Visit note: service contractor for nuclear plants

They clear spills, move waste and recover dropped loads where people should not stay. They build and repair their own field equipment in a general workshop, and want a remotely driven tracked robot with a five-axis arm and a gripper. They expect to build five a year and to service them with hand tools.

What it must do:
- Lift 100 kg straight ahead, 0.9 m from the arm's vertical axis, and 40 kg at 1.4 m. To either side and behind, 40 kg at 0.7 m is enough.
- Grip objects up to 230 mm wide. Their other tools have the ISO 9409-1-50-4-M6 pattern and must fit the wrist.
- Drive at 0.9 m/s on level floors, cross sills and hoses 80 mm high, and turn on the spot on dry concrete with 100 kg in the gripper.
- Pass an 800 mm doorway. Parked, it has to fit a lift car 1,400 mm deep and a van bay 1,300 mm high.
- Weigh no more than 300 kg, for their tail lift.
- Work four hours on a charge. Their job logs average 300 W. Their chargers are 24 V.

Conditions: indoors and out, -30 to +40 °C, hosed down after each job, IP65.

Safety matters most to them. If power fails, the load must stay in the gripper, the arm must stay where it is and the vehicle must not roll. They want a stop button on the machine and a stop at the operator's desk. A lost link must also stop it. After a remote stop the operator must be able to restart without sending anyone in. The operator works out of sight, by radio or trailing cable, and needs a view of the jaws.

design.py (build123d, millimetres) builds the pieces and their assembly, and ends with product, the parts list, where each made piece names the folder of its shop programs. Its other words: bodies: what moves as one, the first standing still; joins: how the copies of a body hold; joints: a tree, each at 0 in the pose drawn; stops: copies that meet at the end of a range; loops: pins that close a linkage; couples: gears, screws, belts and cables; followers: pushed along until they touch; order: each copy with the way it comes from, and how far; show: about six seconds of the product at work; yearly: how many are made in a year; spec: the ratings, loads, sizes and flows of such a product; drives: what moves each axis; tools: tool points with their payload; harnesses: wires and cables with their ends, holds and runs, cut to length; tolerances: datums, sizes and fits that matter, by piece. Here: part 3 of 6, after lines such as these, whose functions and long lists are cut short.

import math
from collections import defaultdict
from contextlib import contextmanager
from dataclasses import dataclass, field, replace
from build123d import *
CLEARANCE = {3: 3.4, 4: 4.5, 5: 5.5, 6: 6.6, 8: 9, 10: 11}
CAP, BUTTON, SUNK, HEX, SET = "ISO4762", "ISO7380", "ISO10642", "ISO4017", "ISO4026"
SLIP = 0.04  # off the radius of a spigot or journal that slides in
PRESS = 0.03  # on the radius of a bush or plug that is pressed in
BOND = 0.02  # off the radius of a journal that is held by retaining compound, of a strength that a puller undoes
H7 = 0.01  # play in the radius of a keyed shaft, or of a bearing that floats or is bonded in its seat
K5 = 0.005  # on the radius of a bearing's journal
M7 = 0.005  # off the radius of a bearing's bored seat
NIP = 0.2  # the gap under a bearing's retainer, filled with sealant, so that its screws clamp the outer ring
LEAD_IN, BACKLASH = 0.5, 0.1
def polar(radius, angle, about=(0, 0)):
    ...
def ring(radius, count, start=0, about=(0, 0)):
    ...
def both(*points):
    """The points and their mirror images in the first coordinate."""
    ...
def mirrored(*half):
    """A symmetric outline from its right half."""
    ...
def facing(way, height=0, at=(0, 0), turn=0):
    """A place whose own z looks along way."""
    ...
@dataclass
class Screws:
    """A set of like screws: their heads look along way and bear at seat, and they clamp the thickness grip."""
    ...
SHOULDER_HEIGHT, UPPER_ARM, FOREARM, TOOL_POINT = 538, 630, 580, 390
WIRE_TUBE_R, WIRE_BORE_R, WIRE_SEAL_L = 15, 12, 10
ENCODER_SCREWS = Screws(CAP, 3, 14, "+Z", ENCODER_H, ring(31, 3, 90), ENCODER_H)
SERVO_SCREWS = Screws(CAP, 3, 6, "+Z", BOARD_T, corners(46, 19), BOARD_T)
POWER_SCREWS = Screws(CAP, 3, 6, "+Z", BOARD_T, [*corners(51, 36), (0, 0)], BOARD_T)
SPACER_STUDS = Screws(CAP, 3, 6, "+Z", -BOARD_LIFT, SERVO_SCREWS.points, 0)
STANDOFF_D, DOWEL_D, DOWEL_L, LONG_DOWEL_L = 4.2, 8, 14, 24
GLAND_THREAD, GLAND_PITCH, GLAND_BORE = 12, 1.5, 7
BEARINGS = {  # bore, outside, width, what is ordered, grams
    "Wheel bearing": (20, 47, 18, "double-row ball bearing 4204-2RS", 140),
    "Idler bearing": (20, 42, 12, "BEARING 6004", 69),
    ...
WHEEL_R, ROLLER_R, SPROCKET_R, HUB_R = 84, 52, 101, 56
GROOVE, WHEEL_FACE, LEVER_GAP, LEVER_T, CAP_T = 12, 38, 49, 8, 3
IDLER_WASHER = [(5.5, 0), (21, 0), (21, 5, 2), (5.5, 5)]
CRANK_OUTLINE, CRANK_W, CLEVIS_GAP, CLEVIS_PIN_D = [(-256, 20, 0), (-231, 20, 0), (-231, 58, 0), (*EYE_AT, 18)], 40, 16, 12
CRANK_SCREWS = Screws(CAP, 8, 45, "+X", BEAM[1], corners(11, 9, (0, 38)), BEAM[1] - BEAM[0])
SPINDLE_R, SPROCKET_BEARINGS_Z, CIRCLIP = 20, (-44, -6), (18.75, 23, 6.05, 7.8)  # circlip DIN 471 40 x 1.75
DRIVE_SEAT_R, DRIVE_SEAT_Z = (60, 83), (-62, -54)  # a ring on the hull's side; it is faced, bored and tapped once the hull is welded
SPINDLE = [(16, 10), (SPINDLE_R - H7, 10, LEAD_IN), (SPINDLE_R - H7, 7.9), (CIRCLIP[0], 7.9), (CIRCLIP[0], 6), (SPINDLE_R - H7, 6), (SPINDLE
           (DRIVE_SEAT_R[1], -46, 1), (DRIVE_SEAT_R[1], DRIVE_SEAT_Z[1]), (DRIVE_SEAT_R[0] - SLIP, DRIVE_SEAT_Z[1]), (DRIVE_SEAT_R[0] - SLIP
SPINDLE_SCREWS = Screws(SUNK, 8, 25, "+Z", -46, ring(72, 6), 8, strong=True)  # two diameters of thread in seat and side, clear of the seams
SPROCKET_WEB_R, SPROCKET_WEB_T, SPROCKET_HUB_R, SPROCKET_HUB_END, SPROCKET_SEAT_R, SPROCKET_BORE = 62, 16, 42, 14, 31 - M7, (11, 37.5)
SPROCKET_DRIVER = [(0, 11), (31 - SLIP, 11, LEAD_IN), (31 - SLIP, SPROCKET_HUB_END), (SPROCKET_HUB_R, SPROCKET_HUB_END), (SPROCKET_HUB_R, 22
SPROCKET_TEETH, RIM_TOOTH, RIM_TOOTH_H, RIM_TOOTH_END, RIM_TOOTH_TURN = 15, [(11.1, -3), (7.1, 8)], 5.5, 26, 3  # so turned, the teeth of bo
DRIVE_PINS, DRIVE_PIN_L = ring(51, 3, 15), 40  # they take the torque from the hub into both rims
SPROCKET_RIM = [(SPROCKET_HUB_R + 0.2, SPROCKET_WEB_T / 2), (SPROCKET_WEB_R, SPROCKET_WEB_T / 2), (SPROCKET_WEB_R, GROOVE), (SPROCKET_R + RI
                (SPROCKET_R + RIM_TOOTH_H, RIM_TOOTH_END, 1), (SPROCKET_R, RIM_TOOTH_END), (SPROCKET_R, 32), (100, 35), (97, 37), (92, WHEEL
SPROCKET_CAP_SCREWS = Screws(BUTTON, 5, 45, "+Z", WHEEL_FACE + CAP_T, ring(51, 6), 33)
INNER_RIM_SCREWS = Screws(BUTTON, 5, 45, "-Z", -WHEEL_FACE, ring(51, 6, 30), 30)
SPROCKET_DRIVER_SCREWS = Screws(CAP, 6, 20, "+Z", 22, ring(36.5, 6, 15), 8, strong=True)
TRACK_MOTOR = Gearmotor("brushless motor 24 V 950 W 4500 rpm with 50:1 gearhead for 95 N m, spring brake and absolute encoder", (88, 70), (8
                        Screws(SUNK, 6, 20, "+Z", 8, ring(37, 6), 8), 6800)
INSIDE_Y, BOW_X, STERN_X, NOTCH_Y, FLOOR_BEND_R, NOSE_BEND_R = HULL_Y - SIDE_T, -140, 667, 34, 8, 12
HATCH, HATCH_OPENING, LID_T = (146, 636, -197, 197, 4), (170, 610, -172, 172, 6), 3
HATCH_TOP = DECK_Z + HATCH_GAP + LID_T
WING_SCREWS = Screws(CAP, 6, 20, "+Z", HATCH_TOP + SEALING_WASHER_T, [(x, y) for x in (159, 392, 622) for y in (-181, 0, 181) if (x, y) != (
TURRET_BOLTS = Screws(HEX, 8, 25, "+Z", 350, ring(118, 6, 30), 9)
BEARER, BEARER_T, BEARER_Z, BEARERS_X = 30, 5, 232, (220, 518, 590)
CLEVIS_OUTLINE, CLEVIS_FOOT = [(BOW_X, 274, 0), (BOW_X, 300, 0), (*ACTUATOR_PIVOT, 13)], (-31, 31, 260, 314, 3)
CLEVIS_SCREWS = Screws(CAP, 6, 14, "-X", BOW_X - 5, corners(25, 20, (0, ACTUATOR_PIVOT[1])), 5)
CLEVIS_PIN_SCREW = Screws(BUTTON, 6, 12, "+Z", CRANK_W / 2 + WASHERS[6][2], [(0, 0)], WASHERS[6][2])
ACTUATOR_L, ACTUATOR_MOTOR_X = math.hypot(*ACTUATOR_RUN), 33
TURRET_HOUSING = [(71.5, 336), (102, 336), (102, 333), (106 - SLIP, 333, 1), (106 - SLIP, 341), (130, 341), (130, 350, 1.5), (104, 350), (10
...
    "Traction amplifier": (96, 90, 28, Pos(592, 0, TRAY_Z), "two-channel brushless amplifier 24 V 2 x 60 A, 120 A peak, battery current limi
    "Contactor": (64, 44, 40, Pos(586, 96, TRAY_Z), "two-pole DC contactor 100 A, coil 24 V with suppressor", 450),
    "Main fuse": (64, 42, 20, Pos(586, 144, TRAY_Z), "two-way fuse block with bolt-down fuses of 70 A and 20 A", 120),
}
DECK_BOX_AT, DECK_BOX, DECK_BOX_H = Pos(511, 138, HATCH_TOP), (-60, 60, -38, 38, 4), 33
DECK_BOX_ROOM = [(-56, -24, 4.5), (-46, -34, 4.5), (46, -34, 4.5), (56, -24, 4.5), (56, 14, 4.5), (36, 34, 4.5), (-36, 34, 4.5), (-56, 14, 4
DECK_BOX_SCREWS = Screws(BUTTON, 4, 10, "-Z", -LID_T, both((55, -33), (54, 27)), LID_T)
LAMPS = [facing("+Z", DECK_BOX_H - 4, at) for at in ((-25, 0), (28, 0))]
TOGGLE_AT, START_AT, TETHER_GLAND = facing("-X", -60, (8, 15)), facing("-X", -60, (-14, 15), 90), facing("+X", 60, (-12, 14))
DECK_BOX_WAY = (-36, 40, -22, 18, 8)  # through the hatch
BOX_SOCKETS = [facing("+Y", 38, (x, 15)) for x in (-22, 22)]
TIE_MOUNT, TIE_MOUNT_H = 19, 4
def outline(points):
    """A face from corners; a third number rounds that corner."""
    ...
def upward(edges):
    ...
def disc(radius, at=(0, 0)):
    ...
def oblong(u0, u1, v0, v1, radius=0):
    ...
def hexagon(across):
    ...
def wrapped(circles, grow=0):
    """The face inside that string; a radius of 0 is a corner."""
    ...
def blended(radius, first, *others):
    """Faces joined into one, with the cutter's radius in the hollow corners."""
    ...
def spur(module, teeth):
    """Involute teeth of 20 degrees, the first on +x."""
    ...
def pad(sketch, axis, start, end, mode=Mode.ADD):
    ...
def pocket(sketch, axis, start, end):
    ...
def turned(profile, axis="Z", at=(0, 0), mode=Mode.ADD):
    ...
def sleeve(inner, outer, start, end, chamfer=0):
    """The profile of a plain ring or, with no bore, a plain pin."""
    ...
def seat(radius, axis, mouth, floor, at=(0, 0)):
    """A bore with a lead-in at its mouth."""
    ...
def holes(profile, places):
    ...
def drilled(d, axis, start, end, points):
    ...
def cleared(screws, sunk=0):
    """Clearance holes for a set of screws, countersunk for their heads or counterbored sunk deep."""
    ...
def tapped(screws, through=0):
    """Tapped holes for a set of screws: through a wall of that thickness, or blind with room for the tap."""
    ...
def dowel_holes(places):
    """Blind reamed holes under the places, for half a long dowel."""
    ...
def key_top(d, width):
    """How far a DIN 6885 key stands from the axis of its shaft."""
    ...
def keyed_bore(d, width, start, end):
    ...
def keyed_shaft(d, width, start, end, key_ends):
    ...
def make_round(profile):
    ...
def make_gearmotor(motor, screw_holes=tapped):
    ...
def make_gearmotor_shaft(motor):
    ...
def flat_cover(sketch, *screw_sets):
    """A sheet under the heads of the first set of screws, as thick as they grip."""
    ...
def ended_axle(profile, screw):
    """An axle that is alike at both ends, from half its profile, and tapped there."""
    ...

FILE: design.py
def clevis(circles, slot):
    pad(wrapped(circles) - disc(CLEVIS_PIN_D / 2, circles[-1][:2]), "Y", -CRANK_W / 2, CRANK_W / 2)
    pocket(oblong(*slot), "Y", -CLEVIS_GAP / 2, CLEVIS_GAP / 2)


def make_lever_crank():
    with BuildPart() as crank:
        clevis(CRANK_OUTLINE, (-300, -220, 58, 110))
        tapped(CRANK_SCREWS)
    return crank.part


def make_actuator_clevis():
    with BuildPart() as fork:
        clevis(CLEVIS_OUTLINE, (-180, CLEVIS_SCREWS.seat, 250, 310))
        pad(oblong(*CLEVIS_FOOT), "X", CLEVIS_SCREWS.seat, BOW_X)
        cleared(CLEVIS_SCREWS)
    return fork.part


def tapped_pin(d, screw):
    end = screw.seat - screw.grip
    return ended_axle([(d / 2 - 0.025, end, LEAD_IN), (0, end)], screw)


def make_clevis_pin():
    return tapped_pin(CLEVIS_PIN_D, CLEVIS_PIN_SCREW)


def make_lever_actuator():
    with BuildPart() as actuator:
        pad(wrapped([(0, 0, 12), (0, 26, 12)]) - disc(CLEVIS_PIN_D / 2 + SLIP), "Y", 0.2 - CLEVIS_GAP / 2, CLEVIS_GAP / 2 - 0.2)
        turned(sleeve(0, 16, 22, 146, 1))
        turned([(0, 0), (18, 0, 2), (18, 55), (17.5, 55), (17.5, 140), (15, 140), (15, 166, 2), (0, 166)], at=(ACTUATOR_MOTOR_X, 0))
        pad(wrapped([(0, 0, 19), (ACTUATOR_MOTOR_X, 0, 19)]), "Z", 112, 140)
        pad(wrapped([(0, 0, 21), (ACTUATOR_MOTOR_X, 0, 21)]), "Z", 130, 136)
        pocket(disc(10.05), "Z", 30, 146)
    return actuator.part


def make_lever_actuator_rod():
    with BuildPart() as rod:
        turned([(0, 64), (10, 64), (10, 180), (7, 180), (7, ACTUATOR_L - 10), (0, ACTUATOR_L - 10)])
        pad(hexagon(19), "Z", 175, 182)
        pad(disc(14, (0, ACTUATOR_L)) - disc(CLEVIS_PIN_D / 2 + SLIP, (0, ACTUATOR_L)), "Y", 0.2 - CLEVIS_GAP / 2, CLEVIS_GAP / 2 - 0.2)
    return rod.part


def make_sprocket_spindle():
    with BuildPart() as spindle:
        turned(SPINDLE)
        cleared(SPINDLE_SCREWS)
        cleared(TRACK_MOTOR.screws.at(Pos(0, 0, DRIVE_SEAT_Z[1])))
    return spindle.part


def make_circlip():
    with BuildPart() as circlip:
        turned(sleeve(*CIRCLIP))
        pocket(oblong(0, CIRCLIP[1] + 1, -1.5, 1.5), "Z", *CIRCLIP[2:])
    return circlip.part


def make_sprocket_hub():
    """Its web carries the two toothed rims. Its two bearings slide on the spindle, the outer one in the middle of the track."""
    r, half, end, bore = SPROCKET_HUB_R, SPROCKET_WEB_T / 2, SPROCKET_HUB_END, SPROCKET_SEAT_R
    inner, outer = SPROCKET_BEARINGS_Z
    shoulder = inner + BEARINGS["Sprocket bearing"][2]
    with BuildPart() as hub:
        turned([(bore, end, LEAD_IN), (bore, outer), (28.5, outer), (28.5, shoulder), (bore, shoulder), (bore, inner, LEAD_IN), (r, inner, 1), (r, -half),
                (SPROCKET_WEB_R, -half), (SPROCKET_WEB_R, half), (r, half), (r, end, LEAD_IN)])
        drilled(DOWEL_D, "Z", -half, half, DRIVE_PINS)
        tapped(SPROCKET_DRIVER_SCREWS)
        tapped(SPROCKET_CAP_SCREWS, SPROCKET_WEB_T)
        tapped(INNER_RIM_SCREWS, SPROCKET_WEB_T)
    return hub.part


def make_sprocket_driver():
    """Slides on the motor's keyed shaft, so that the gearhead bears torque alone."""
    with BuildPart() as driver:
        turned(SPROCKET_DRIVER)
        keyed_bore(*TRACK_MOTOR.keyed, *SPROCKET_BORE)
        cleared(SPROCKET_DRIVER_SCREWS)
    return driver.part


def make_sprocket_rim():
    teeth = [Rot(0, 0, RIM_TOOTH_TURN - 90 + 360 * k / SPROCKET_TEETH) * Pos(0, SPROCKET_R) * outline(mirrored(*RIM_TOOTH)) for k in range(SPROCKET_TEETH)]
    toothed = blended(3.2, disc(SPROCKET_R + 0.05), *teeth)
    with BuildPart() as rim:
        turned(SPROCKET_RIM)
        pad(toothed, "Z", 0, WHEEL_FACE, Mode.INTERSECT)
        drilled(DOWEL_D, "Z", 0, DRIVE_PIN_L / 2 + 2, DRIVE_PINS)
        cleared(SPROCKET_CAP_SCREWS)
    return rim.part


def make_idler_washer():
    return make_round(IDLER_WASHER)


# ======== Turret ========


def roller_way(middle, half):
    """What the stop's roller sweeps, half degrees to either side of middle, with its play."""
    room, edges = STOP_ROLLER_R + 0.5, []
    half -= math.degrees(0.5 / STOP_CIRCLE_R)
    for s in (1, -1):
        end = middle + s * half
        edges.append(Edge.make_three_point_arc(*(polar(STOP_CIRCLE_R + s * room, middle + k * half) for k in (-1, 0, 1))))
        edges.append(Edge.make_three_point_arc(*(polar(room, end + s * a, polar(STOP_CIRCLE_R, end)) for a in (0, 90, 180))))
    return upward(edges)

def make_turret_housing():
    with BuildPart() as housing:
        turned(TURRET_HOUSING)
        pocket(oblong(CASE_LIP_X, 110, -110, 110), "Z", 330, GEAR_CASE_Z[2])
        pocket(roller_way(0, STOP_POCKET_ANGLE), "Z", STOP_ROLLER_Z[0], STOP_ROLLER_Z[1])
        cleared(TURRET_BOLTS)
        tapped(RETAINER_SCREWS)
        tapped(GEAR_CASE_SCREWS)
    return housing.part


def make_turret_retainer():
    with BuildPart() as retainer:
        turned(TURRET_RETAINER)
        cleared(RETAINER_SCREWS)
    return retainer.part


def make_turret_shaft():
    with BuildPart() as shaft:
        turned(TURRET_SHAFT)
        drilled(CLEARANCE[8], "Z", 414, 421, STUDS)
        tapped(TURRET_GEAR_SCREWS)
    return shaft.part


def make_turret_quill():
    """Centred in the bearing, it clamps its inner ring, carries the gear and the stop's lug, and leads the wires down to the encoder."""
    with BuildPart() as quill:
        turned(TURRET_QUILL)
        pocket(roller_way(180, 180 - STOP_LUG_ANGLE), "Z", GEAR_CASE_Z[2], STOP_ROLLER_Z[1])
        cleared(TURRET_GEAR_SCREWS)
    return quill.part


def make_turret_gear():
    with BuildPart() as gear:
        pad(spur(TURRET_MODULE, TURRET_TEETH[0]), "Z", *TURRET_GEAR_Z)
        seat(TURRET_GEAR_BORE_R, "Z", *TURRET_GEAR_Z[::-1])
        cleared(TURRET_GEAR_SCREWS, 11)
    return gear.part


def pinion(motor, module, teeth, width):
    with BuildPart() as gear:
        pad(spur(module, teeth), "Z", motor.shaft[1] - width, motor.shaft[1])
        keyed_bore(*motor.keyed, motor.shaft[1] - width, motor.shaft[1])
    return gear.part


def pinion_profile(outside, stock=0):
    """Two journals with the teeth's blank between; stock is left on them and in the bore for grinding."""
    (bottom, top), (low, high), (d, length), r = PINION_ENDS, PINION_TEETH_Z, TURRET_MOTOR.shaft, PINION_JOURNAL_R - BOND + stock
    return [(d / 2 - stock, bottom, LEAD_IN + stock), (r, bottom, LEAD_IN + stock), (r, low), (outside, low), (outside, high), (r, high), (r, top, LEAD_IN + stock),
            (13, top), (13, length), (d / 2 - stock, length)]


def make_turret_pinion():
    with BuildPart() as gear:
        turned(pinion_profile(PINION_JOURNAL_R + 0.3))
        pad(spur(TURRET_MODULE, TURRET_TEETH[1]) - disc(15), "Z", *PINION_TEETH_Z)
        keyed_bore(*TURRET_MOTOR.keyed, PINION_ENDS[0], TURRET_MOTOR.shaft[1])
    return gear.part


def make_pinion_bracket():
    foot, under, top = PINION_BRACKET_Z
    turret = (-TURRET_PINION_X, 0)
    with BuildPart() as bracket:
        pad(disc(GEAR_CASE_LOBE_R) - disc(THRUST_WASHER_R + 1) - disc(65, turret), "Z", foot, under)
        pad(disc(GEAR_CASE_LOBE_R) - disc(PINION_JOURNAL_R + 1) - disc(50, turret), "Z", under, top + BRACKET_LIP)
        seat(NEEDLE_R - BOND, "Z", under, top)
        drilled(DOWEL_D, "Z", foot, top + BRACKET_LIP, BRACKET_DOWELS)
        cleared(PINION_BRACKET_SCREWS, BRACKET_LIP)
    return bracket.part


def make_turret_gear_case():
    bottom, floor, top = GEAR_CASE_Z
    motor, motor_face = (TURRET_PINION_X, 0), TURRET_MOTOR_SEAT.position.Z
    with BuildPart() as case:
        pad(blended(12, disc(GEAR_CASE_R[1]), disc(GEAR_CASE_LOBE_R, motor)), "Z", bottom, floor)
        pad(disc(GEAR_CASE_R[1]) - disc(GEAR_CASE_R[0]) - disc(59, motor), "Z", floor, top)
        pad(disc(GEAR_CASE_LOBE_R, motor), "Z", motor_face, bottom)
        pocket(wrapped([(-MESHING_WAY, 0, WIRE_TUBE_R + 1), (0, 0, WIRE_TUBE_R + 2)]), "Z", bottom, floor)
        seat(TURRET_MOTOR.pilot[0] / 2, "Z", motor_face, floor, motor)
        seat(NEEDLE_R - BOND, "Z", floor, motor_face + PINION_ENDS[0], motor)
        holes(sleeve(0, DOWEL_D / 2, floor - DOWEL_D, floor), [Pos(*motor) * Pos(*p) for p in BRACKET_DOWELS])
        cleared(TURRET_MOTOR.screws.at(TURRET_MOTOR_SEAT))
        cleared(GEAR_CASE_SCREWS)
        tapped(PINION_BRACKET_SCREWS.at(TURRET_MOTOR_SEAT), floor - motor_face)
        tapped(ENCODER_SCREWS.at(facing("-Z", bottom)), floor - bottom)
    return case.part


# ======== Shoulder and upper arm ========


def wave_gear_case(gear, bore):
    """bore: the profile of the case round the input, from its back inward."""
    (journal_r, journal_z), (snout_r, snout_z), (nose_r, nose_z), (rim_r, rim_z) = gear.journal, gear.snout, gear.nose, gear.rim
    turned([(journal_r + 0.1, snout_z), (snout_r, snout_z, 1), (snout_r, nose_z), (nose_r - H7, nose_z, 0.4), (nose_r - H7, rim_z), (rim_r, rim_z, 1), (rim_r, gear.length, 1),
            *bore, (bore[-1][0], journal_z), (journal_r + 0.1, journal_z)])
    tapped(gear.screws)


def make_shoulder_reducer_case():
    back, (lip_r, lip_h), (d, length), inward = SHOULDER_GEAR.length, REDUCER_LIP, SHOULDER_MOTOR.pilot, SHOULDER_REDUCER.inverse()
    outside, floor = MOTOR_FLANGE_R[0] - 0.2, (inward * SHOULDER_MOTOR_SEAT).position.Z - length - 1
    with BuildPart() as case:
        wave_gear_case(SHOULDER_GEAR, [(outside, back), (outside, back + lip_h, LEAD_IN), (lip_r, back + lip_h, LEAD_IN), (lip_r, back), (d / 2 + 1, back), (d / 2 + 1, floor), (INPUT_HUB_R + 0.1, floor)])
        extrude(inward * TRANSDUCER_AT * oblong(-16, 16, -30, 30), 5, mode=Mode.SUBTRACT)
        tapped(TRANSDUCER_SCREWS.at(inward * TRANSDUCER_AT))
        tapped(MOTOR_FLANGE_SCREWS.at(inward))
    return case.part


def make_torque_transducer():
    with BuildPart() as pod:
        pad(oblong(*TRANSDUCER), "Z", 0, TRANSDUCER_H)
        cleared(TRANSDUCER_SCREWS)
    return pod.part


def make_shoulder_motor():
    body, (tail_r, tail_end) = make_gearmotor(SHOULDER_MOTOR, cleared), SHOULDER_MOTOR_TAIL
    with BuildPart() as motor:
        add(body)
        turned([(0, -tail_end), (tail_r, -tail_end, 2), (tail_r, -SHOULDER_MOTOR.overall[1]), (0, -SHOULDER_MOTOR.overall[1])])
        for radius, place in MOTOR_SOCKETS.values():
            extrude(place * disc(radius), -16)
    return motor.part


def make_elbow_reducer_case():
    with BuildPart() as case:
        wave_gear_case(ELBOW_GEAR, [(REDUCER_INPUT_R + 0.1, ELBOW_GEAR.length)])
    return case.part


def wave_gear_output(gear, middle):
    """middle: the profile of its face from the axis outward."""
    (journal_r, journal_z), bore = gear.journal, middle[0][0]
    with BuildPart() as output:
        turned([*middle, (REDUCER_OUTPUT_R - H7, 0, LEAD_IN), (REDUCER_OUTPUT_R - H7, REDUCER_FLANGE_T), (bore, REDUCER_FLANGE_T)])
        turned(sleeve(bore, journal_r - H7, REDUCER_FLANGE_T, journal_z - 0.1))
        tapped(REDUCER_OUTPUT_SCREWS, REDUCER_FLANGE_T + 2)
    return output.part


def make_shoulder_reducer_output():
    return wave_gear_output(SHOULDER_GEAR, [(0, -7), (HUB_PILOT_R - H7, -7, 1), (HUB_PILOT_R - H7, 0)])


def make_elbow_reducer_output():
    return wave_gear_output(ELBOW_GEAR, [(REDUCER_BORE_R, 0)])


def make_shoulder_reducer_input():
    ends = SHOULDER_MOTOR_SEAT.position.Y - SHOULDER_REDUCER.position.Y - SHOULDER_MOTOR.pilot[1] - 1, SHOULDER_GEAR.journal[1]
    with BuildPart() as shaft:
        turned(sleeve(0, INPUT_HUB_R, *ends))
        keyed_bore(*SHOULDER_MOTOR.keyed, *ends)
    return shaft.part


def make_elbow_reducer_input():
    with BuildPart() as shaft:
        turned(sleeve(REDUCER_BORE_R, REDUCER_INPUT_R, ELBOW_GEAR.journal[1], ELBOW_GEAR.length))
        tapped(REDUCER_INPUT_SCREWS)
    return shaft.part


def make_saddle():
    with BuildPart() as saddle:
        pad(outline(SADDLE) - disc(ARM_HUB_R + 2), "Y", NEAR_CHEEK[1], FAR_CHEEK[0])
        pad(disc(PEDESTAL_R), "Z", PEDESTAL_Z, YOKE_FOOT)
        pocket(oblong(*SADDLE_SLOT), "Z", PEDESTAL_Z, SADDLE_WIRE_WAY[1] + 4)
        pocket(oblong(SADDLE_SLOT[0], 20, *SADDLE_SLOT[2:]), "Z", PEDESTAL_Z, SADDLE_ROOF)
        drilled(SADDLE_WIRE_D, "Y", NEAR_CHEEK[1], -10, [SADDLE_WIRE_WAY])
        tapped(STUD_ENDS)
        cleared(PEDESTAL_SCREWS, 9)
        drilled(DOWEL_D, "Z", PEDESTAL_Z, YOKE_FOOT, CHEEK_DOWELS)
        for screws in (NEAR_CHEEK_SCREWS, FAR_CHEEK_SCREWS, *(CLAMP_SCREW.at(at) for at in CABLE_CLAMPS)):
            tapped(screws)
    return saddle.part


def make_bearing_cheek():
    outer, inner = NEAR_CHEEK
    with BuildPart() as cheek:
        pad(blended(9, wrapped(YOKE_OUTLINE), outline(CHEEK_CREST)), "Y", outer, inner)
        pocket(outline(CHEEK_POCKET), "Y", outer, CHEEK_FLOOR)
        seat(BEARINGS["Shoulder bearing"][1] / 2 - M7, "Y", inner, inner - 16)
        pocket(disc(36), "Y", inner - 17, inner)
        dowel_holes([facing("-Z", YOKE_FOOT, CHEEK_DOWELS[0])])
        pocket(disc(WIRE_TUBE_R + 2), "Y", outer, inner)
        drilled(SADDLE_WIRE_D, "Y", CHEEK_FLOOR, inner, [SADDLE_WIRE_WAY])
        cleared(NEAR_CHEEK_SCREWS, 22)
        tapped(ENCODER_SCREWS.at(SHOULDER_ENCODER), 5)
        for screws in (SIDE_BOX_SCREWS, PEDESTAL_SCREWS, CREST_SCREWS, SPACER_STUDS.at(SHOULDER_BOARD)):
            tapped(screws)
    return cheek.part


def make_drive_cheek():
    inner, outer = FAR_CHEEK
    with BuildPart() as cheek:
        pad(wrapped(YOKE_OUTLINE), "Y", inner, CHEEK_RING_Y)
        pad(disc(CHEEK_RING_R), "Y", CHEEK_RING_Y, outer)
        seat(SHOULDER_GEAR.nose[0], "Y", outer, inner)
        cleared(SHOULDER_GEAR.screws.at(SHOULDER_REDUCER), CHEEK_RING_Y - inner)
        cleared(FAR_CHEEK_SCREWS)
        dowel_holes([facing("-Z", YOKE_FOOT, CHEEK_DOWELS[1])])
        tapped(PEDESTAL_SCREWS)
    return cheek.part


def make_side_box():
    with BuildPart() as box:
        pad(outline(SIDE_BOX), "Y", SIDE_BOX_Y, NEAR_CHEEK[0])
        pocket(outline(SIDE_BOX_ROOM), "Y", SIDE_BOX_Y + 4, NEAR_CHEEK[0])
        holes(sleeve(0, 15, -4, 0), [SERVICE_PLUG_AT])
        holes(sleeve(0, GLAND_THREAD / 2, -14, 0), BOX_GLANDS.values())
        tapped(SERVICE_PLUG_SCREWS.at(SERVICE_PLUG_AT), 4)
        cleared(SIDE_BOX_SCREWS, 4)
    return box.part


def make_service_plug():
    with BuildPart() as plug:
        turned(SERVICE_PLUG)
        pocket(disc(15) - hexagon(22), "Z", 17, 24)
        cleared(SERVICE_PLUG_SCREWS)
    return plug.part


def make_crest_block():
    with BuildPart() as block:
        pad(outline([(-40, 94), (8, 94), (8, 112, 4), (-4, 112, 4), (-4, 102), (-40, 102)]), "Y", *CREST_BLOCK[2:])
        cleared(CREST_SCREWS)
    return block.part


def make_motor_flange():
    top, thickness = MOTOR_FLANGE_SCREWS.seat, MOTOR_FLANGE_SCREWS.grip
    with BuildPart() as flange:
        pad(disc(MOTOR_FLANGE_R[1]) - disc(MOTOR_FLANGE_R[0]), "Y", top - thickness, top)
        cleared(MOTOR_FLANGE_SCREWS)
        tapped(MOTOR_LID_SCREWS, thickness)
    return flange.part


def screwed_round(profile, axis, screws, sunk=0):
    with BuildPart() as piece:
        turned(profile, axis)
        cleared(screws, sunk)
    return piece.part


def make_motor_lid():
    with BuildPart() as lid:
        turned(MOTOR_LID, "Y")
        tapped(SHOULDER_MOTOR.screws.at(SHOULDER_MOTOR_SEAT), MOTOR_LID[0][1] - MOTOR_LID[-1][1])
        cleared(MOTOR_LID_SCREWS)
    return lid.part


def make_cable_clamp():
    with BuildPart() as clamp:
        pad(outline([(-15, 0), (11.5, 0), (11.5, CLAMP_SCREW.seat, 5.5), (-8.5, CLAMP_SCREW.seat), (-15, 2.5)]), "X", -7, 7)
        for y, d in CLAMP_GROOVES.values():
            pocket(wrapped([(y, -5, d / 2), (y, d / 2, d / 2)]), "X", -7, 7)
        cleared(CLAMP_SCREW)
    return clamp.part


def make_arm_hub():
    with BuildPart() as hub:
        pad(blended(14, disc(ARM_HUB_R), outline(HUB_NECK)), "Y", *HUB_Y)
        seat(HUB_BORE_R, "Y", HUB_Y[0], HUB_FLOOR)
        pocket(disc(SHOULDER_GEAR.snout[0] + 1), "Y", SHOULDER_REDUCER.position.Y, HUB_Y[1])
        seat(HUB_PILOT_R, "Y", SHOULDER_REDUCER.position.Y, HUB_FLOOR)
        pocket(oblong(*HUB_WINDOW), "X", 20, ARM_HUB_R)
        pocket(disc(16), "Z", 60, HUB_TOP)
        cleared(REDUCER_OUTPUT_SCREWS.at(SHOULDER_REDUCER))
        tapped(SHOULDER_TRUNNION_SCREWS)
        tapped(ARM_FOOT_SCREWS)
    return hub.part


def make_shoulder_trunnion():
    return screwed_round(SHOULDER_TRUNNION, "Y", SHOULDER_TRUNNION_SCREWS)


def make_clamp_ring():
    with BuildPart() as piece:
        turned(CLAMP_RING, "Y")
        cleared(REDUCER_OUTPUT_SCREWS.at(SHOULDER_REDUCER))
        tapped(PEAR_SCREWS, HUB_FLOOR - PEAR_Y[2])
    return piece.part


def make_reducer_cap():
    top, flange, foot = PEAR_Y
    with BuildPart() as cap:
        pad(disc(PEAR_FLANGE_R), "Y", flange, foot)
        pad(wrapped(PEAR_CAP), "Y", top, flange)
        pocket(wrapped(PEAR_CAP, -3), "Y", top + 3, foot)
        cleared(PEAR_SCREWS)
        tapped(GREASE_SCREWS, 3)
    return cap.part


def make_arm_foot():
    with BuildPart() as foot:
        turned(ARM_FOOT)
        cleared(ARM_FOOT_SCREWS)
        cleared(ARM_TUBE_SCREWS, 8)
    return foot.part


def make_arm_tube():
    with BuildPart() as tube:
        turned(ARM_TUBE)
        tapped(ARM_TUBE_SCREWS)
        cleared(CRANK_SEAT_SCREWS)
    return tube.part


def make_crank_housing():
    near, far = CRANK_Y
    limb = oblong(-CRANK_X, CRANK_X, CRANK_Z[0], UPPER_ARM)
    with BuildPart() as housing:
        pad(oblong(-CRANK_X, CRANK_X, *CRANK_Z), "Y", near, CRANK_CHEEK_Y)
        pad(outline(CRANK_NOSE), "Y", CRANK_CHEEK_Y, ELBOW_RING_Y[0])
        pad(blended(12, limb, disc(ELBOW_RING_R, ELBOW_AT)), "Y", *ELBOW_RING_Y)
        pad(blended(12, limb, disc(ELBOW_WALL_R, ELBOW_AT)), "Y", ELBOW_RING_Y[1], far)
        # The reducer's seat, and rooms for the gears, the motor, the board and the wires
        seat(ELBOW_GEAR.nose[0], "Y", ELBOW_RING_Y[1], CRANK_CHEEK_Y, ELBOW_AT)
        pocket(disc(ELBOW_GEAR.rim[0] + 0.5, ELBOW_AT), "Y", ELBOW_RING_Y[1], far)
        pocket(oblong(*CRANK_ROOM[:3], UPPER_ARM, 11), "Y", ELBOW_RING_Y[1] + ELBOW_MOTOR.screws.grip, far)
        pocket(oblong(-62, 62, 468, 545, 11), "Y", CRANK_CHEEK_Y, ELBOW_RING_Y[1])
        pocket(oblong(-62, 62, 420, 478, 11), "Y", CRANK_CHEEK_Y + 6, far)
        pocket(oblong(*CRANK_ROOM), "Y", near, CRANK_WEB[0])
        pocket(oblong(*CRANK_ROOM), "Y", CRANK_WEB[1], far)
        pocket(oblong(44, 66, 385, 431, 10.5), "Y", *CRANK_WEB)
        drilled(2 * WIRE_BORE_R, "Z", CRANK_Z[0], CRANK_ROOM[2], [CRANK_WIRE_WAY])
        seat(ELBOW_MOTOR.pilot[0] / 2, "Y", ELBOW_RING_Y[1], far, ELBOW_MOTOR_AT)
        cleared(ELBOW_MOTOR.screws.at(ELBOW_MOTOR_SEAT))
        cleared(ELBOW_GEAR.screws.at(ELBOW_REDUCER), 35)
        tapped(GREASE_PLUG, CRANK_X - CRANK_ROOM[1])
        tapped(CRANK_SEAT_SCREWS, CRANK_ROOM[2] - CRANK_Z[0])
        for screws in (CRANK_COVER_SCREWS, MOTOR_PLATE_SCREWS, GEAR_PLATE_SCREWS, GEAR_COVER_SCREWS, SPACER_STUDS.at(ELBOW_BOARD)):
            tapped(screws)
        for screws in ELBOW_STOP_SCREWS:
            tapped(screws)
            tapped(screws.at(Rot(0, 0, 180)))
    return housing.part


def make_crank_cover():
    return flat_cover(oblong(-CRANK_X, CRANK_X, CRANK_Z[0] + 1, CRANK_Z[1] + 1, 3), CRANK_COVER_SCREWS)


def make_motor_plate():
    with BuildPart() as plate:
        pad(outline(MOTOR_PLATE) - disc(DRUM_R + 3, ELBOW_AT) - disc(34, ELBOW_MOTOR_AT), "Y", MOTOR_PLATE_SCREWS.seat, CRANK_CHEEK_Y)
        cleared(MOTOR_PLATE_SCREWS)
        tapped(ELBOW_CAN_SCREWS.at(Pos(0, 0, ELBOW_MOTOR_AT[1])), MOTOR_PLATE_SCREWS.grip)
    return plate.part


def make_elbow_motor_can():
    return screwed_round(ELBOW_CAN, "Y", ELBOW_CAN_SCREWS)


def gear_plate_outline():
    return blended(30, outline(GEAR_PLATE[0]), wrapped(GEAR_PLATE[1]))


def make_gear_plate():
    with BuildPart() as plate:
        pad(gear_plate_outline() - disc(WIRE_TUBE_R + 2, ELBOW_AT) - oblong(-22, 22, 405, 462, 12), "Y", CRANK_Y[1], GEAR_PLATE_Y)
        cleared(GEAR_PLATE_SCREWS)
        cleared(GEAR_COVER_SCREWS)
        tapped(ELBOW_RIM_SCREWS, GEAR_PLATE_SCREWS.grip)
        tapped(ENCODER_SCREWS.at(ELBOW_ENCODER), GEAR_PLATE_SCREWS.grip)
    return plate.part


def make_gear_cover():
    flange, top = GEAR_COVER_Y
    with BuildPart() as cover:
        pad(gear_plate_outline(), "Y", GEAR_PLATE_Y, flange)
        pad(wrapped(GEAR_COVER_HUMP), "Y", flange, top)
        pocket(wrapped(GEAR_COVER_HUMP, -4), "Y", GEAR_PLATE_Y, top - 3)
        cleared(GEAR_COVER_SCREWS)
        cleared(ELBOW_RIM_SCREWS)
    return cover.part


def make_elbow_gear():
    foot, top = ELBOW_GEAR.length, REDUCER_INPUT_SCREWS.seat
    with BuildPart() as gear:
        pad(spur(ELBOW_MODULE, ELBOW_TEETH[0]), "Z", foot + 1, top)
        pad(disc(REDUCER_INPUT_R - 0.5), "Z", foot, top)
        drilled(34, "Z", foot, top, [(0, 0), *ring(52, 6, 30)])
        cleared(REDUCER_INPUT_SCREWS)
    return gear.part


def make_elbow_motor_shaft():
    plain = make_gearmotor_shaft(ELBOW_MOTOR)
    with BuildPart() as shaft:
        add(plain)
        pad(disc(9), "Z", ELBOW_MOTOR.pilot[1] + 0.2, ELBOW_PINION_HUB[1])
        tapped(PINION_SCREW)
    return shaft.part


def make_elbow_pinion():
    (hub_r, foot), (recess_r, floor) = ELBOW_PINION_HUB, ELBOW_PINION_RECESS
    with BuildPart() as gear:
        pad(spur(ELBOW_MODULE, ELBOW_TEETH[1]), "Z", *ELBOW_PINION_Z)
        pad(disc(hub_r), "Z", foot, ELBOW_PINION_Z[0])
        pocket(disc(recess_r), "Z", floor, ELBOW_PINION_Z[1])
        keyed_bore(*ELBOW_MOTOR.keyed, foot, floor)
    return gear.part


def make_elbow_stop():
    with BuildPart() as stop:
        pad(outline(ELBOW_STOP), "Y", -ELBOW_STOP_W / 2, ELBOW_STOP_W / 2)
        for screws in ELBOW_STOP_SCREWS:
            cleared(screws)
    return stop.part


# ======== Forearm ========


def make_elbow_drum():
    with BuildPart() as drum:
        turned(DRUM, "Y")
        pocket(disc(*DRUM_WIRE_WAY), "Z", 45, DRUM_R)
        cleared(REDUCER_OUTPUT_SCREWS.at(facing("+Y", ELBOW_REDUCER.position.Y)))
        tapped(DRUM_CAP_SCREWS)
        tapped(CABLE_TUBE_SCREWS, REDUCER_OUTPUT_SCREWS.grip)
    return drum.part


def make_cable_tube():
    return screwed_round(CABLE_TUBE, "Y", CABLE_TUBE_SCREWS)


def make_forearm_neck():
    with BuildPart() as neck:
        turned(NECK)
        pocket(disc(80) - wrapped([(0, 0, COLLAR_R), (-27, DRUM_Y, 0), (27, DRUM_Y, 0)]), "Z", *COLLAR_Z)
        pocket(disc(80) - oblong(-80, 80, DRUM_Y, FORE_Y[1]), "Z", NECK_FLANGE_Z, FORE_Z[0])
        pocket(disc(DRUM_R), "Y", -80, 80)
        cleared(NECK_BOLTS)
        tapped(DRUM_TIP_SCREWS)
        tapped(NECK_PLUG, 11)
    return neck.part


def make_drum_cap():
    flange, top = DRUM_CAP_Y
    with BuildPart() as cap:
        pad(blended(12, disc(DRUM_R), oblong(-27, 27, 0, COLLAR_Z[1], 6)), "Y", flange, DRUM_Y)
        pad(wrapped(DRUM_CROWN), "Y", top, flange)
        pocket(disc(DRUM_CROWN[0][2] - 4), "Y", top + 3, DRUM_Y)
        cleared(DRUM_CAP_SCREWS)
        cleared(DRUM_TIP_SCREWS)
    return cap.part

def make_forearm_box():
    near, far = FORE_Y
    with BuildPart() as box:
        pad(outline(FORE_SECTION), "X", -FORE_X, FORE_X)
        pad(wrapped(FORE_OUTLINE), "Y", FORK_Y[0], far, Mode.INTERSECT)
        pocket(oblong(*FORE_ROOM), "Y", near, FORE_FLOOR)
        pocket(oblong(*FORE_DUCT), "Y", -45, far)
        pocket(oblong(*FORE_SLOT), "Y", FORK_Y[0], -35)
        pocket(blended(7, wrapped(FORK_ROOM), disc(48, WRIST_AT), oblong(*FORE_SLOT[:3], FOREARM, FORE_SLOT[4])), "Y", FORK_Y[0], WRIST_ENCODER.position.Y)
        pocket(oblong(*FORE_SLOT[:3], 520, FORE_SLOT[4]), "Y", FORK_Y[0], FORK_Y[1] - 5)
        seat(BEARINGS["Wrist bearing"][1] / 2 - M7, "Y", FORK_Y[1], FORK_Y[1] - 10, WRIST_AT)
        drilled(DOWEL_D, "Y", FORE_FLOOR, far, BELT_CASE_DOWELS)
        pocket(disc(24, WRIST_AT), "Y", *FORK_Y)
        pocket(disc(32, WRIST_MOTOR_AT), "Y", FORE_FLOOR, far)
        pocket(disc(38), "Z", FORE_Z[0], FORE_ROOM[2])
        tapped(BELT_CASE_SCREWS)
        for board in FORE_BOARDS:
            tapped(BOARD_PILLARS.at(board), far - FORE_FLOOR)
        for screws in (NECK_BOLTS, FORE_COVER_SCREWS, FORK_COVER_SCREWS, WRIST_DISC_SCREWS.at(Pos(0, 0, FOREARM)), ENCODER_SCREWS.at(WRIST_ENCODER)):
            tapped(screws)
    return box.part


def make_forearm_cover():
    return flat_cover(oblong(*FORE_COVER), FORE_COVER_SCREWS)


def make_fork_cover():
    return flat_cover(wrapped(FORK_COVER) - disc(52, WRIST_AT), FORK_COVER_SCREWS, WRIST_DISC_SCREWS.at(Pos(0, 0, FOREARM)))


def make_wrist_disc():
    with BuildPart() as piece:
        turned(WRIST_DISC, "Y")
        pocket(Rot(0, 0, WRIST_DISC_SLOT_ANGLE) * oblong(*WRIST_DISC_SLOT), "Y", WRIST_DISC[0][1], WRIST_DISC[0][1] + 1)
        cleared(WRIST_DISC_SCREWS, 4)
        tapped(WRIST_CAP_SCREWS, 3)
    return piece.part


def make_wrist_cap():
    return flat_cover(disc(WRIST_CAP_R), WRIST_CAP_SCREWS)


def belt_setting(motor, place):
    """Holes for a motor's pilot and screws, in which it shifts to tension its belt."""
    holes(sleeve(0, motor.pilot[0] / 2 + BELT_SETTING, 0, motor.screws.grip), [place])
    holes(sleeve(0, motor.screws.d / 2 + BELT_SETTING, -motor.screws.grip, 0), motor.screws.at(place).places)


def belt_case_outline():
    return blended(14, outline(BELT_CASE), disc(*BELT_CASE_BELLY), disc(BELT_CASE_R, WRIST_AT))


def make_belt_case():
    back, floor, motor_face, web, top = BELT_CASE_Y
    half, rounds = BELT_CASE[2][0] - BELT_CASE_WALL, [disc(r - BELT_CASE_WALL, at) for r, at in (BELT_CASE_BELLY, (BELT_CASE_R, WRIST_AT))]
    with BuildPart() as case:
        pad(belt_case_outline(), "Y", back, top)
        pocket(outline(PULLEY_ROOM), "Y", web, top)
        pocket(blended(20, oblong(-half, half, 358, FOREARM, 11), *rounds), "Y", floor, top)
        pocket(disc(32, WRIST_MOTOR_AT), "Y", back, motor_face)
        belt_setting(WRIST_MOTOR, WRIST_MOTOR_SEAT)
        seat(62, "Y", floor, back, WRIST_AT)
        cleared(BELT_CASE_SCREWS, web - floor)
        dowel_holes([facing("-Y", back, at) for at in BELT_CASE_DOWELS])
        tapped(WRIST_REDUCER_SCREWS.at(WRIST_REDUCER), floor - back)
        tapped(BELT_LID_SCREWS)
        tapped(BELT_CASE_PLUG)
    return case.part


def make_belt_lid():
    return flat_cover(belt_case_outline(), BELT_LID_SCREWS)


def make_wrist_reducer_case():
    return screwed_round([(40.1, 3), (62 - H7, 3, 1), (62 - H7, 12), (78, 12, 1), (78, 28), (60, 28), (60, 58, 3), (7.1, 58), (7.1, 24), (40.1, 24)], "Z", WRIST_REDUCER_SCREWS)


def make_wrist_reducer_output():
    with BuildPart() as output:
        turned([(0, -6), (WRIST_PILOT_R - H7, -6, LEAD_IN), (WRIST_PILOT_R - H7, 0), (40, 0, LEAD_IN), (40, 23.9, LEAD_IN), (0, 23.9)])
        tapped(WRIST_OUTPUT_SCREWS)
    return output.part


def make_roll_reducer_case():
    r = ROLL_SEAT_R - H7
    return screwed_round([(38.6, 6.5), (40, 6.5), (40, 7), (r, 7), (r, 0, LEAD_IN), (40, 0), (40, -20, 1), (12.1, -20), (12.1, -8), (33.1, -8), (33.1, 1.9), (38.6, 1.9)], "Z", ROLL_REDUCER_SCREWS)


def make_wrist_reducer_input():
    with BuildPart() as shaft:
        keyed_shaft(*WRIST_INPUT, 24, 85, (68, 84))
    return shaft.part


def make_roll_reducer_input():
    with BuildPart() as shaft:
        keyed_shaft(*ROLL_INPUT, -33, -8, (-32, -22))
        pocket(disc(8), "Z", -33, -8)
    return shaft.part


def make_roll_reducer_output():
    with BuildPart() as output:
        turned([(8, -7.9), (33, -7.9), (33, 2), (38.5, 2), (38.5, 7), (ROLL_JOURNAL_R - H7, 7), (ROLL_JOURNAL_R - H7, 10, LEAD_IN), (8, 10)])
        tapped(ROLL_FLANGE_SCREWS.at(Pos(0, 0, -ROLL_REDUCER_Z)))
    return output.part


def make_roll_flange():
    """Its screws clamp the bearing's inner ring against the reducer's output."""
    shoulder, face = ROLL_BEARING_Z[1], PALM[2]
    with BuildPart() as flange:
        turned([(8, ROLL_FLANGE_Z), (ROLL_JOURNAL_R + K5, ROLL_FLANGE_Z, LEAD_IN), (ROLL_JOURNAL_R + K5, shoulder), (ROLL_FLANGE_R, shoulder), (ROLL_FLANGE_R, face, LEAD_IN),
                (PALM_PILOT_R, face, LEAD_IN), (PALM_PILOT_R, face - 6), (8, face - 6)])
        cleared(ROLL_FLANGE_SCREWS, face - shoulder)
        tapped(PALM_SCREWS)
        drilled(PALM_PIN[0], "Z", ROLL_FLANGE_Z, face, [PALM_PIN_AT])
    return flange.part


def make_slip_ring_stator():
    (hub, rim, outside), (low, high) = SLIP_RING, SLIP_RING_DISC
    with BuildPart() as stator:
        turned([(hub + 0.1, 0), (outside, 0), (outside, SLIP_RING_H, 1), (hub + 0.1, SLIP_RING_H), (hub + 0.1, high + 0.5), (rim + 0.5, high + 0.5), (rim + 0.5, low - 0.5), (hub + 0.1, low - 0.5)])
        for x, y in SLIP_RING_SCREWS.points:
            pad(wrapped([(0.85 * x, 0.85 * y, 3.8), (x, y, 3.8)]), "Z", 0, SLIP_RING_SCREWS.grip)
        cleared(SLIP_RING_SCREWS)
    return stator.part


def make_slip_ring_rotor():
    (hub, rim, _), (low, high), bore = SLIP_RING, SLIP_RING_DISC, ROLL_FLANGE_R + BOND
    return make_round([(bore, 0.3), (hub, 0.3), (hub, low), (rim, low), (rim, high), (hub, high), (hub, SLIP_RING_H), (bore, SLIP_RING_H)])


def make_pulley(radius, width, keyed, flanged):
    """For a toothed belt; its teeth are drawn as the round of their tips"""
    half = width / 2 + 1.3
    with BuildPart() as pulley:
        turned(sleeve(0, radius, -half, half, LEAD_IN))
        for z in (-half, half - 1) * flanged:
            pad(disc(radius + 3), "Z", z, z + 1)
        keyed_bore(*keyed, -half, half)
    return pulley.part


def make_belt(radii, distance, width, thickness):
    wheels = [(distance, 0, radii[0]), (0, 0, radii[1])]
    with BuildPart() as belt:
        pad(wrapped(wheels, thickness) - wrapped(wheels), "Z", -width / 2, width / 2)
    return belt.part


def make_pillar(length):
    """A hexagon spacer with an M3 stud below and an M3 thread above."""
    with BuildPart() as pillar:
        pad(hexagon(5.5), "Z", 0, length)
        turned(sleeve(0, 1.5, -6, 0))
        pocket(disc(1.5), "Z", length - 5.4, length)
    return pillar.part


# ======== Wrist ========


def wrist_outline(top):
    return blended(11, oblong(top, WRIST_X[1], -WRIST_Y, WRIST_Y, 3), disc(GRIP_WELL_R, GRIP_MOTOR_AT))


def wrist_back_outline():
    top, bottom, side = WRIST_STEP[0] + 3, WRIST_X[1] - 3, WRIST_Y - 3
    return blended(11, wrapped([(top, -side, 3), (bottom, -side, 3), (*GRIP_MOTOR_AT, GRIP_LOBE_R), (bottom, side, 3), (top, side, 3)]), disc(GRIP_GEAR_CASE_R))


def make_wrist_housing():
    back, front = WRIST_Z
    motor_face = GRIP_MOTOR_SEAT.position.Z
    with BuildPart() as housing:
        pad(wrist_outline(WRIST_X[0]), "Z", WRIST_STEP[1], front)
        pad(blended(11, wrist_outline(WRIST_STEP[0]), disc(GRIP_GEAR_CASE_R)), "Z", motor_face, WRIST_STEP[1])
        pad(wrist_back_outline(), "Z", back, motor_face)
        # Rooms for the two motors, the gears and the belt
        pocket(oblong(*WRIST_ROOM), "Z", back, WRIST_ROOM_END)
        pocket(wrapped([(0, 0, GRIP_GEAR_ROOM_R), (*GRIP_MOTOR_AT, 40)]), "Z", back, motor_face - GRIP_MOTOR.screws.grip)
        pocket(disc(22.5, GRIP_MOTOR_AT), "Z", motor_face, front)
        pocket(disc(21, ROLL_MOTOR_AT), "Z", WRIST_STEP[1], ROLL_WALL[0])
        seat(22, "Z", WRIST_STEP[1], WRIST_STEP[1] + 13, ROLL_MOTOR_AT)
        pocket(wrapped([(0, 0, 25), (*ROLL_MOTOR_AT, 20)]), "Z", ROLL_WALL[1], front)
        pocket(disc(40.5), "Z", WRIST_ROOM_END, front)
        seat(ROLL_SEAT_R + H7, "Z", front, ROLL_REDUCER_Z)
        pocket(disc(GRIP_MOTOR.pilot[0] / 2, GRIP_MOTOR_AT), "Z", back, motor_face)
        belt_setting(ROLL_MOTOR, ROLL_MOTOR_SEAT)
        seat(WRIST_PILOT_R, "Y", WRIST_Y, 40)
        seat(37.5, "Y", -WRIST_Y, -40)
        drilled(WRIST_WIRE_D, "X", WRIST_X[0], -30, [(ROLL_MOTOR_AT[1], ROLL_WIRE_Z)])
        drilled(WRIST_WIRE_D, "X", WRIST_X[0], 64, [(SLIP_RING_WIRE_WAY[1], WRIST_WIRE_Z)])
        drilled(7, "Z", WRIST_WIRE_Z, front, [SLIP_RING_WIRE_WAY])
        cleared(GRIP_MOTOR.screws.at(GRIP_MOTOR_SEAT))
        cleared(WRIST_OUTPUT_SCREWS.at(facing("+Y", WRIST_Y)), 3)
        for screws in (WRIST_TRUNNION_SCREWS, WRIST_LID_SCREWS, WRIST_FACE_SCREWS, HOOD_SCREWS, ROLL_REDUCER_SCREWS.at(Pos(0, 0, ROLL_REDUCER_Z))):
            tapped(screws)
    return housing.part


def make_wrist_trunnion():
    return screwed_round(WRIST_TRUNNION, "Y", WRIST_TRUNNION_SCREWS)


def make_wrist_lid():
    (top, step_z), rim = WRIST_LID_Z, WRIST_Z[0]
    with BuildPart() as lid:
        pad(wrist_back_outline(), "Z", step_z, rim)
        pad(wrapped([(0, 0, 41), (*GRIP_MOTOR_AT, 41)]), "Z", top, step_z)
        pocket(wrapped([(54, 0, 38), (*GRIP_MOTOR_AT, 38)]), "Z", top + 3, rim)
        seat(BEARINGS["Tail bearing"][1] / 2 - M7, "Z", rim, rim - 5.5)
        pocket(disc(8), "Z", rim - 8, rim)
        cleared(WRIST_LID_SCREWS, 3)
    return lid.part


def make_wrist_face():
    with BuildPart() as face:
        pad(wrist_outline(WRIST_X[0]), "Z", WRIST_Z[1] + NIP, WRIST_FACE_Z)
        seat(ROLL_SEAT_R + H7, "Z", WRIST_Z[1] + NIP, ROLL_BEARING_Z[1])
        pocket(disc(45), "Z", WRIST_Z[1], WRIST_FACE_Z)
        drilled(7, "Z", WRIST_Z[1], WRIST_FACE_Z, [SLIP_RING_WIRE_WAY])
        drilled(PULLEY_HOLE_D, "Z", WRIST_Z[1], WRIST_FACE_Z, [PULLEY_COVER_AT])
        cleared(WRIST_FACE_SCREWS, 4)
        tapped(PULLEY_COVER_SCREWS, WRIST_FACE_Z - WRIST_Z[1])
        tapped(SLIP_RING_SCREWS.at(Pos(0, 0, WRIST_FACE_Z)), WRIST_FACE_Z - WRIST_Z[1])
    return face.part


def make_pulley_cover():
    return flat_cover(disc(PULLEY_COVER_R, PULLEY_COVER_AT), PULLEY_COVER_SCREWS)


def make_wrist_hood():
    with BuildPart() as hood:
        pad(oblong(*HOOD), "X", HOOD_X, WRIST_X[0])
        pocket(oblong(-48, -8, -8, 63, 7), "X", HOOD_X + 3, WRIST_X[0])
        pocket(oblong(8, 39, -8, 63, 7), "X", HOOD_X + 3, WRIST_X[0])
        cleared(HOOD_SCREWS, 5)
    return hood.part


def make_roll_motor_can():
    return make_round(ROLL_CAN)


def make_grip_pinion():
    return pinion(GRIP_MOTOR, GRIP_MODULE, GRIP_TEETH[1], GRIP_GEAR_Z[1] - GRIP_GEAR_Z[0])


def make_grip_gear():
    with BuildPart() as gear:
        pad(spur(GRIP_MODULE, GRIP_TEETH[0]), "Z", *GRIP_GEAR_Z)
        pad(disc(GRIP_HUB[0]), "Z", GRIP_GEAR_Z[1], GRIP_HUB[1])
        keyed_bore(*GRIP_SHANK, GRIP_HUB[1], GRIP_GEAR_Z[0])
    return gear.part


# ======== Gripper ========


def make_gripper_palm():
    with BuildPart() as palm:
        pad(oblong(*PALM), "Y", -PALM_Y, PALM_Y)
        pad(disc(PALM_PILOT_R - SLIP), "Z", PALM[2] - 4, PALM[2])
        pad(disc(SEAL_BOSS_R), "Z", PALM[3], COLLAR_SEAL[3])
        seat(BEARINGS["Thrust bearing"][1] / 2 - M7, "Z", COLLAR_SEAL[3], PALM[3] - THRUST_W)
        drilled(22, "Z", PALM[2] - 4, PALM[3], [(0, 0)])
        drilled(6.2, "Z", PALM[2], PALM[2] + 6.5, [PALM_PIN_AT])
        cleared(PALM_SCREWS, 16)
        for screws in PLATE_SCREWS:
            tapped(screws)
            tapped(screws.at(Rot(0, 0, 180)))
    return palm.part


def make_nose_block():
    with BuildPart() as block:
        pad(oblong(*NOSE_BLOCK), "Y", -PALM_Y, PALM_Y)
        seat(BEARINGS["Thrust bearing"][1] / 2 - M7, "Z", NOSE_BLOCK[2], NOSE_BLOCK[2] + THRUST_W)
        drilled(22, "Z", *NOSE_BLOCK[2:], [(0, 0)])
        for side in (Location(), Rot(0, 0, 180)):
            tapped(NOSE_BLOCK_SCREWS.at(side))
            holes(sleeve(0, DOWEL_D / 2, PLATE_T - DOWEL_L, 0), [side * facing("-Y", -PALM_Y, NOSE_DOWEL_AT)])
    return block.part


def make_nose_plug():
    return make_round([(0, -6), (11 + PRESS, -6, LEAD_IN), (11 + PRESS, 0), (14, 0), (14, 2, LEAD_IN), (0, 2)])


def make_gripper_plate():
    x, z = INNER_PIVOT
    with BuildPart() as plate:
        pad(outline(GRIPPER_PLATE), "Y", -PALM_Y - PLATE_T, -PALM_Y)
        drilled(PIN_D, "Y", -PALM_Y - PLATE_T, -PALM_Y, both((x, z), (x + PIVOT_GAP, z)))
        drilled(DOWEL_D, "Y", -PALM_Y - PLATE_T, -PALM_Y, [NOSE_DOWEL_AT])
        for screws in (*PLATE_SCREWS, STAY_SCREWS, NOSE_BLOCK_SCREWS, CAMERA_SCREWS):
            cleared(screws)
        tapped(SOCKET_SCREWS.at(CAMERA_SOCKET), PLATE_T)
    return plate.part


def make_gripper_stay():
    return ended_axle([(6, PALM_Y, LEAD_IN), (0, PALM_Y)], replace(STAY_SCREWS, way="-Z", points=[(0, 0)]))


def make_link_pin():
    return tapped_pin(PIN_D, PIN_SCREW)


def make_pull_pin():
    return tapped_pin(PULL_PIN_D, PULL_PIN_SCREW)


def link_bar():
    """The bar of a finger link along z, lightened from the inner side."""
    pad(wrapped([(0, 0, LINK_R), (0, LINK_L, LINK_R)]), "Y", -LINK_Y, LINK_Y)
    pocket(oblong(-18, 18, 24, LINK_L - 20, 8.5), "X", -LINK_R, 4)


def make_outer_link():
    with BuildPart() as link:
        link_bar()
        drilled(PIN_D, "Y", -LINK_Y, LINK_Y, [(0, 0), (0, LINK_L)])
    return link.part


def make_inner_link():
    """A bell crank. Its prong keeps the work out of the linkage, and passes the other link's as the jaws close."""
    with BuildPart() as link:
        link_bar()
        pad(blended(10.5, wrapped([(0, 0, LINK_R), (*CRANK_PIN, 9)]), oblong(-LINK_R, 0, 0, 23)), "Y", -CRANK_HALF, CRANK_HALF)
        pad(outline(PRONG), "Y", LINK_Y - PRONG_T, LINK_Y)
        pocket(oblong(-60, -22, -30, 15), "Y", -PULL_Y - 0.2, PULL_Y + 0.2)
        drilled(PIN_D, "Y", -LINK_Y, LINK_Y, [(0, 0), (0, LINK_L)])
        drilled(PULL_PIN_D, "Y", -LINK_Y, LINK_Y, [CRANK_PIN])
    return link.part


def make_pull_link():
    with BuildPart() as link:
        pad(wrapped([(0, 0, PULL_R), (0, PULL_L, PULL_R)]), "Y", -PULL_Y, PULL_Y)
        drilled(PULL_PIN_D, "Y", -PULL_Y, PULL_Y, [(0, 0), (0, PULL_L)])
    return link.part


def make_grip_nut():
    with BuildPart() as nut:
        pad(oblong(*NUT_BLOCK), "Y", -CRANK_HALF, CRANK_HALF)
        for s in (1, -1):
            pocket(oblong(*sorted((s * 10.5, s * 40)), -PULL_Y - 0.2, PULL_Y + 0.2, 2.7), "Z", *NUT_BLOCK[2:4])
        pad(disc(NUT_NECK[0]), "Z", NUT_NECK[1], NUT_BLOCK[2])
        drilled(SCREW_D, "Z", NUT_NECK[1], NUT_BLOCK[3], [(0, 0)])
        drilled(PULL_PIN_D, "Y", -CRANK_HALF, CRANK_HALF, both((NUT_PIN_X, 0)))
    return nut.part


def key_outline():
    return wrapped([(0, z, GRIP_SHANK[1] / 2) for z in (GRIP_GEAR_Z[0] + 3, GRIP_HUB[1] - 3)])


def make_grip_screw():
    with BuildPart() as screw:
        turned(GRIP_SCREW)
        pocket(key_outline(), "X", KEY_SEAT, 7)
    return screw.part


def make_thrust_collar():
    r, half = THRUST_COLLAR_R, THRUST_COLLAR_FLATS / 2
    with BuildPart() as collar:
        turned(sleeve(SCREW_D / 2, r, *THRUST_COLLAR_Z, LEAD_IN))
        pad(oblong(-r - 1, r + 1, -half, half), "Z", *THRUST_COLLAR_Z, Mode.INTERSECT)
        tapped(COLLAR_SCREW, r - SCREW_D / 2 + 1)
    return collar.part


def make_key():
    with BuildPart() as key:
        pad(key_outline(), "X", KEY_SEAT, key_top(*GRIP_SHANK))
    return key.part


def make_finger():
    wide = PALM_Y + PLATE_T
    with BuildPart() as finger:
        pad(outline(FINGER), "Y", -wide, wide)
        pad(outline(FINGER_PLAN), "X", -30, 50, Mode.INTERSECT)
        pocket(oblong(-PALM_Y, PALM_Y, -20, FINGER_FORK), "X", -30, 50)
        pocket(outline(FINGER_POCKET), "X", FINGER_FLOOR, 50)
        drilled(PIN_D, "Y", -wide, wide, [(0, 0), (PIVOT_GAP, 0)])
        cleared(PAD_SCREWS)
    return finger.part


def make_jaw_pad():
    """Its hardened teeth bite into the load."""
    wide, groove = PALM_Y + PLATE_T, outline([(0, -PAD_TOOTH_H), (PAD_TOOTH_H, 0), (0, PAD_TOOTH_H)])
    with BuildPart() as jaw:
        pad(oblong(*PAD_X, *PAD_Z) - [Pos(PAD_X[0], z) * groove for z in PAD_GROOVES], "Y", -wide, wide)
        tapped(PAD_SCREWS, PAD_X[1] - PAD_X[0])
    return jaw.part


def make_camera():
    back, front = CAMERA_Z
    with BuildPart() as camera:
        pad(wrapped([(15, CAMERA_Y, 8), (0, CAMERA_Y + 1, 14), (-15, CAMERA_Y, 8), (0, CAMERA_Y - 1, 14)]), "Z", back, front)
        pad(oblong(-11, 11, CAMERA_Y, -PALM_Y - PLATE_T), "Z", back + 10, front - 2)
        drilled(17, "Z", front - 4, front, [(0, CAMERA_Y)])
        drilled(8, "Z", front - 1, front, both((16, CAMERA_Y)))
        tapped(CAMERA_SCREWS)
    return camera.part


def make_camera_socket():
    with BuildPart() as socket:
        pad(oblong(-18, 18, -10, 10, 2), "Z", 0, 2)
        pad(oblong(-10, 10, -10, 10, 2), "Z", 2, 24)
        cleared(SOCKET_SCREWS)
    return socket.part


# ======== Inside the hull, and the deck box ========


def unit_screws(name):
    return Screws(CAP, 4, 6, "+Z", 3, both((TRAY_UNITS[name][0] / 2 + 6, 0)), 3)


def make_tray_unit(name):
    length, width, height = TRAY_UNITS[name][:3]
    with BuildPart() as case:
        pad(oblong(-length / 2 - 12, length / 2 + 12, -width / 2, width / 2, 3), "Z", 0, 3)
        pad(oblong(-length / 2, length / 2, -width / 2, width / 2, 3), "Z", 3, height)
        cleared(unit_screws(name))
    return case.part


def tray(sketch, screws, units, boards):
    with BuildPart() as sheet:
        pad(sketch, "Z", BEARER_Z, TRAY_Z)
        drilled(CLEARANCE[6], "Z", BEARER_Z, TRAY_Z, screws.points + STRAP_SCREWS.points)
        holes(sleeve(0, STANDOFF_D / 2, -20, 0), [p for board in boards for p in board.places])
        for name in units:
            tapped(unit_screws(name).at(TRAY_UNITS[name][3]), LID_T)
    return sheet.part


def make_front_tray():
    return tray(oblong(*FRONT_TRAY), FRONT_TRAY_SCREWS, ["Controller"], [SERVO_SCREWS.at(p) for p in HULL_SERVOS.values()])


def make_rear_tray():
    x, y = MOTOR_LEAD_HOLE
    return tray(oblong(*REAR_TRAY) - [disc(TRAY_GROMMET[1] / 2, (x, s * y)) for s in (1, -1)], REAR_TRAY_SCREWS, ["Traction amplifier", "Contactor", "Main fuse"], [POWER_SCREWS.at(POWER_BOARD_AT)])


def make_battery():
    length, width, height = BATTERY
    with BuildPart() as battery:
        pad(oblong(-length / 2, length / 2, -width / 2, width / 2, 6), "Z", 0, height)
        for at in TERMINALS:
            pad(disc(8, at), "Z", height, TERMINAL_BOLTS.seat - TERMINAL_BOLTS.grip)
        tapped(TERMINAL_BOLTS)
    return battery.part


def make_battery_strap():
    return flat_cover(oblong(*STRAP), STRAP_SCREWS)


def make_hatch():
    return flat_cover(oblong(*HATCH) - Pos(*tuple(DECK_BOX_AT.position)[:2]) * oblong(*DECK_BOX_WAY), replace(WING_SCREWS, seat=HATCH_TOP, grip=LID_T), DECK_BOX_SCREWS.at(DECK_BOX_AT))

def make_deck_box():
    with BuildPart() as box:
        pad(oblong(*DECK_BOX), "Z", 0, DECK_BOX_H)
        pocket(outline(DECK_BOX_ROOM), "Z", 0, DECK_BOX_H - 3)
        holes(sleeve(0, 2.55, 0, 5), LAMPS)
        holes(sleeve(0, 3.1, -5, 0), [TOGGLE_AT])
        holes(sleeve(0, GLAND_THREAD / 2, -5, 0), [START_AT, TETHER_GLAND, *BOX_SOCKETS])
        tapped(DECK_BOX_SCREWS)
    return box.part


def make_lamp():
    with BuildPart() as lamp:
        turned([(0, 0), (2.9, 0), (2.9, 1), (2.5, 1), (2.5, 8.6), (0, 8.6)])
        fillet(lamp.edges().sort_by(Axis.Z)[-1], 2.4)
        pad(oblong(-1.5, 1.5, -0.25, 0.25), "Z", -4, 0)
    return lamp.part


def make_toggle_switch():
    with BuildPart() as switch:
        pad(oblong(-4, 4, -6.5, 6.5), "Z", -14, -4)
        turned([(0, -4), (3, -4), (3, 5), (1.3, 5), (1.6, 15, 0.6), (0, 15)])
    return switch.part


def make_start_button():
    with BuildPart() as button:
        pad(disc(GLAND_THREAD / 2), "Z", -10, 0)
        pad(oblong(-9, 9, -6.5, 6.5, 1), "Z", 0, 2)
    return button.part


def make_tie_mount():
    half = TIE_MOUNT / 2
    with BuildPart() as mount:
        pad(oblong(-half, half, -half, half, 1.5), "Z", 0, 1.2)
        pad(oblong(-4, 4, 1.2, TIE_MOUNT_H) - oblong(-2.2, 2.2, 1.2, 2.8), "Y", -3, 3)
    return mount.part


# ======== Parts list, places and order of assembly ========

ALU, ALU_HARD, ALU_SHEET, STAINLESS, STEEL, BRONZE = "aluminium 6061-T6", "aluminium 7075-T6", "aluminium 5052-H32", "stainless steel 304", "alloy steel 42CrMo4", "phosphor bronze"
STAINLESS_HARD = "stainless steel 420"
YELLOW, GREY, DARK, BRIGHT, BLACK, PLAIN = "#e9f06a paint", "#8a949c paint", "#3f444c paint", "stainless steel", "blackened steel", "aluminium"
PIECES, PLACES, BODIES, JOINS, BENCHES = {}, defaultdict(list), defaultdict(list), [], [[]]
JOINTS, COUPLES, LOOPS, DRIVES, STOPS, FOLLOWERS = [], [], [], [], [], []
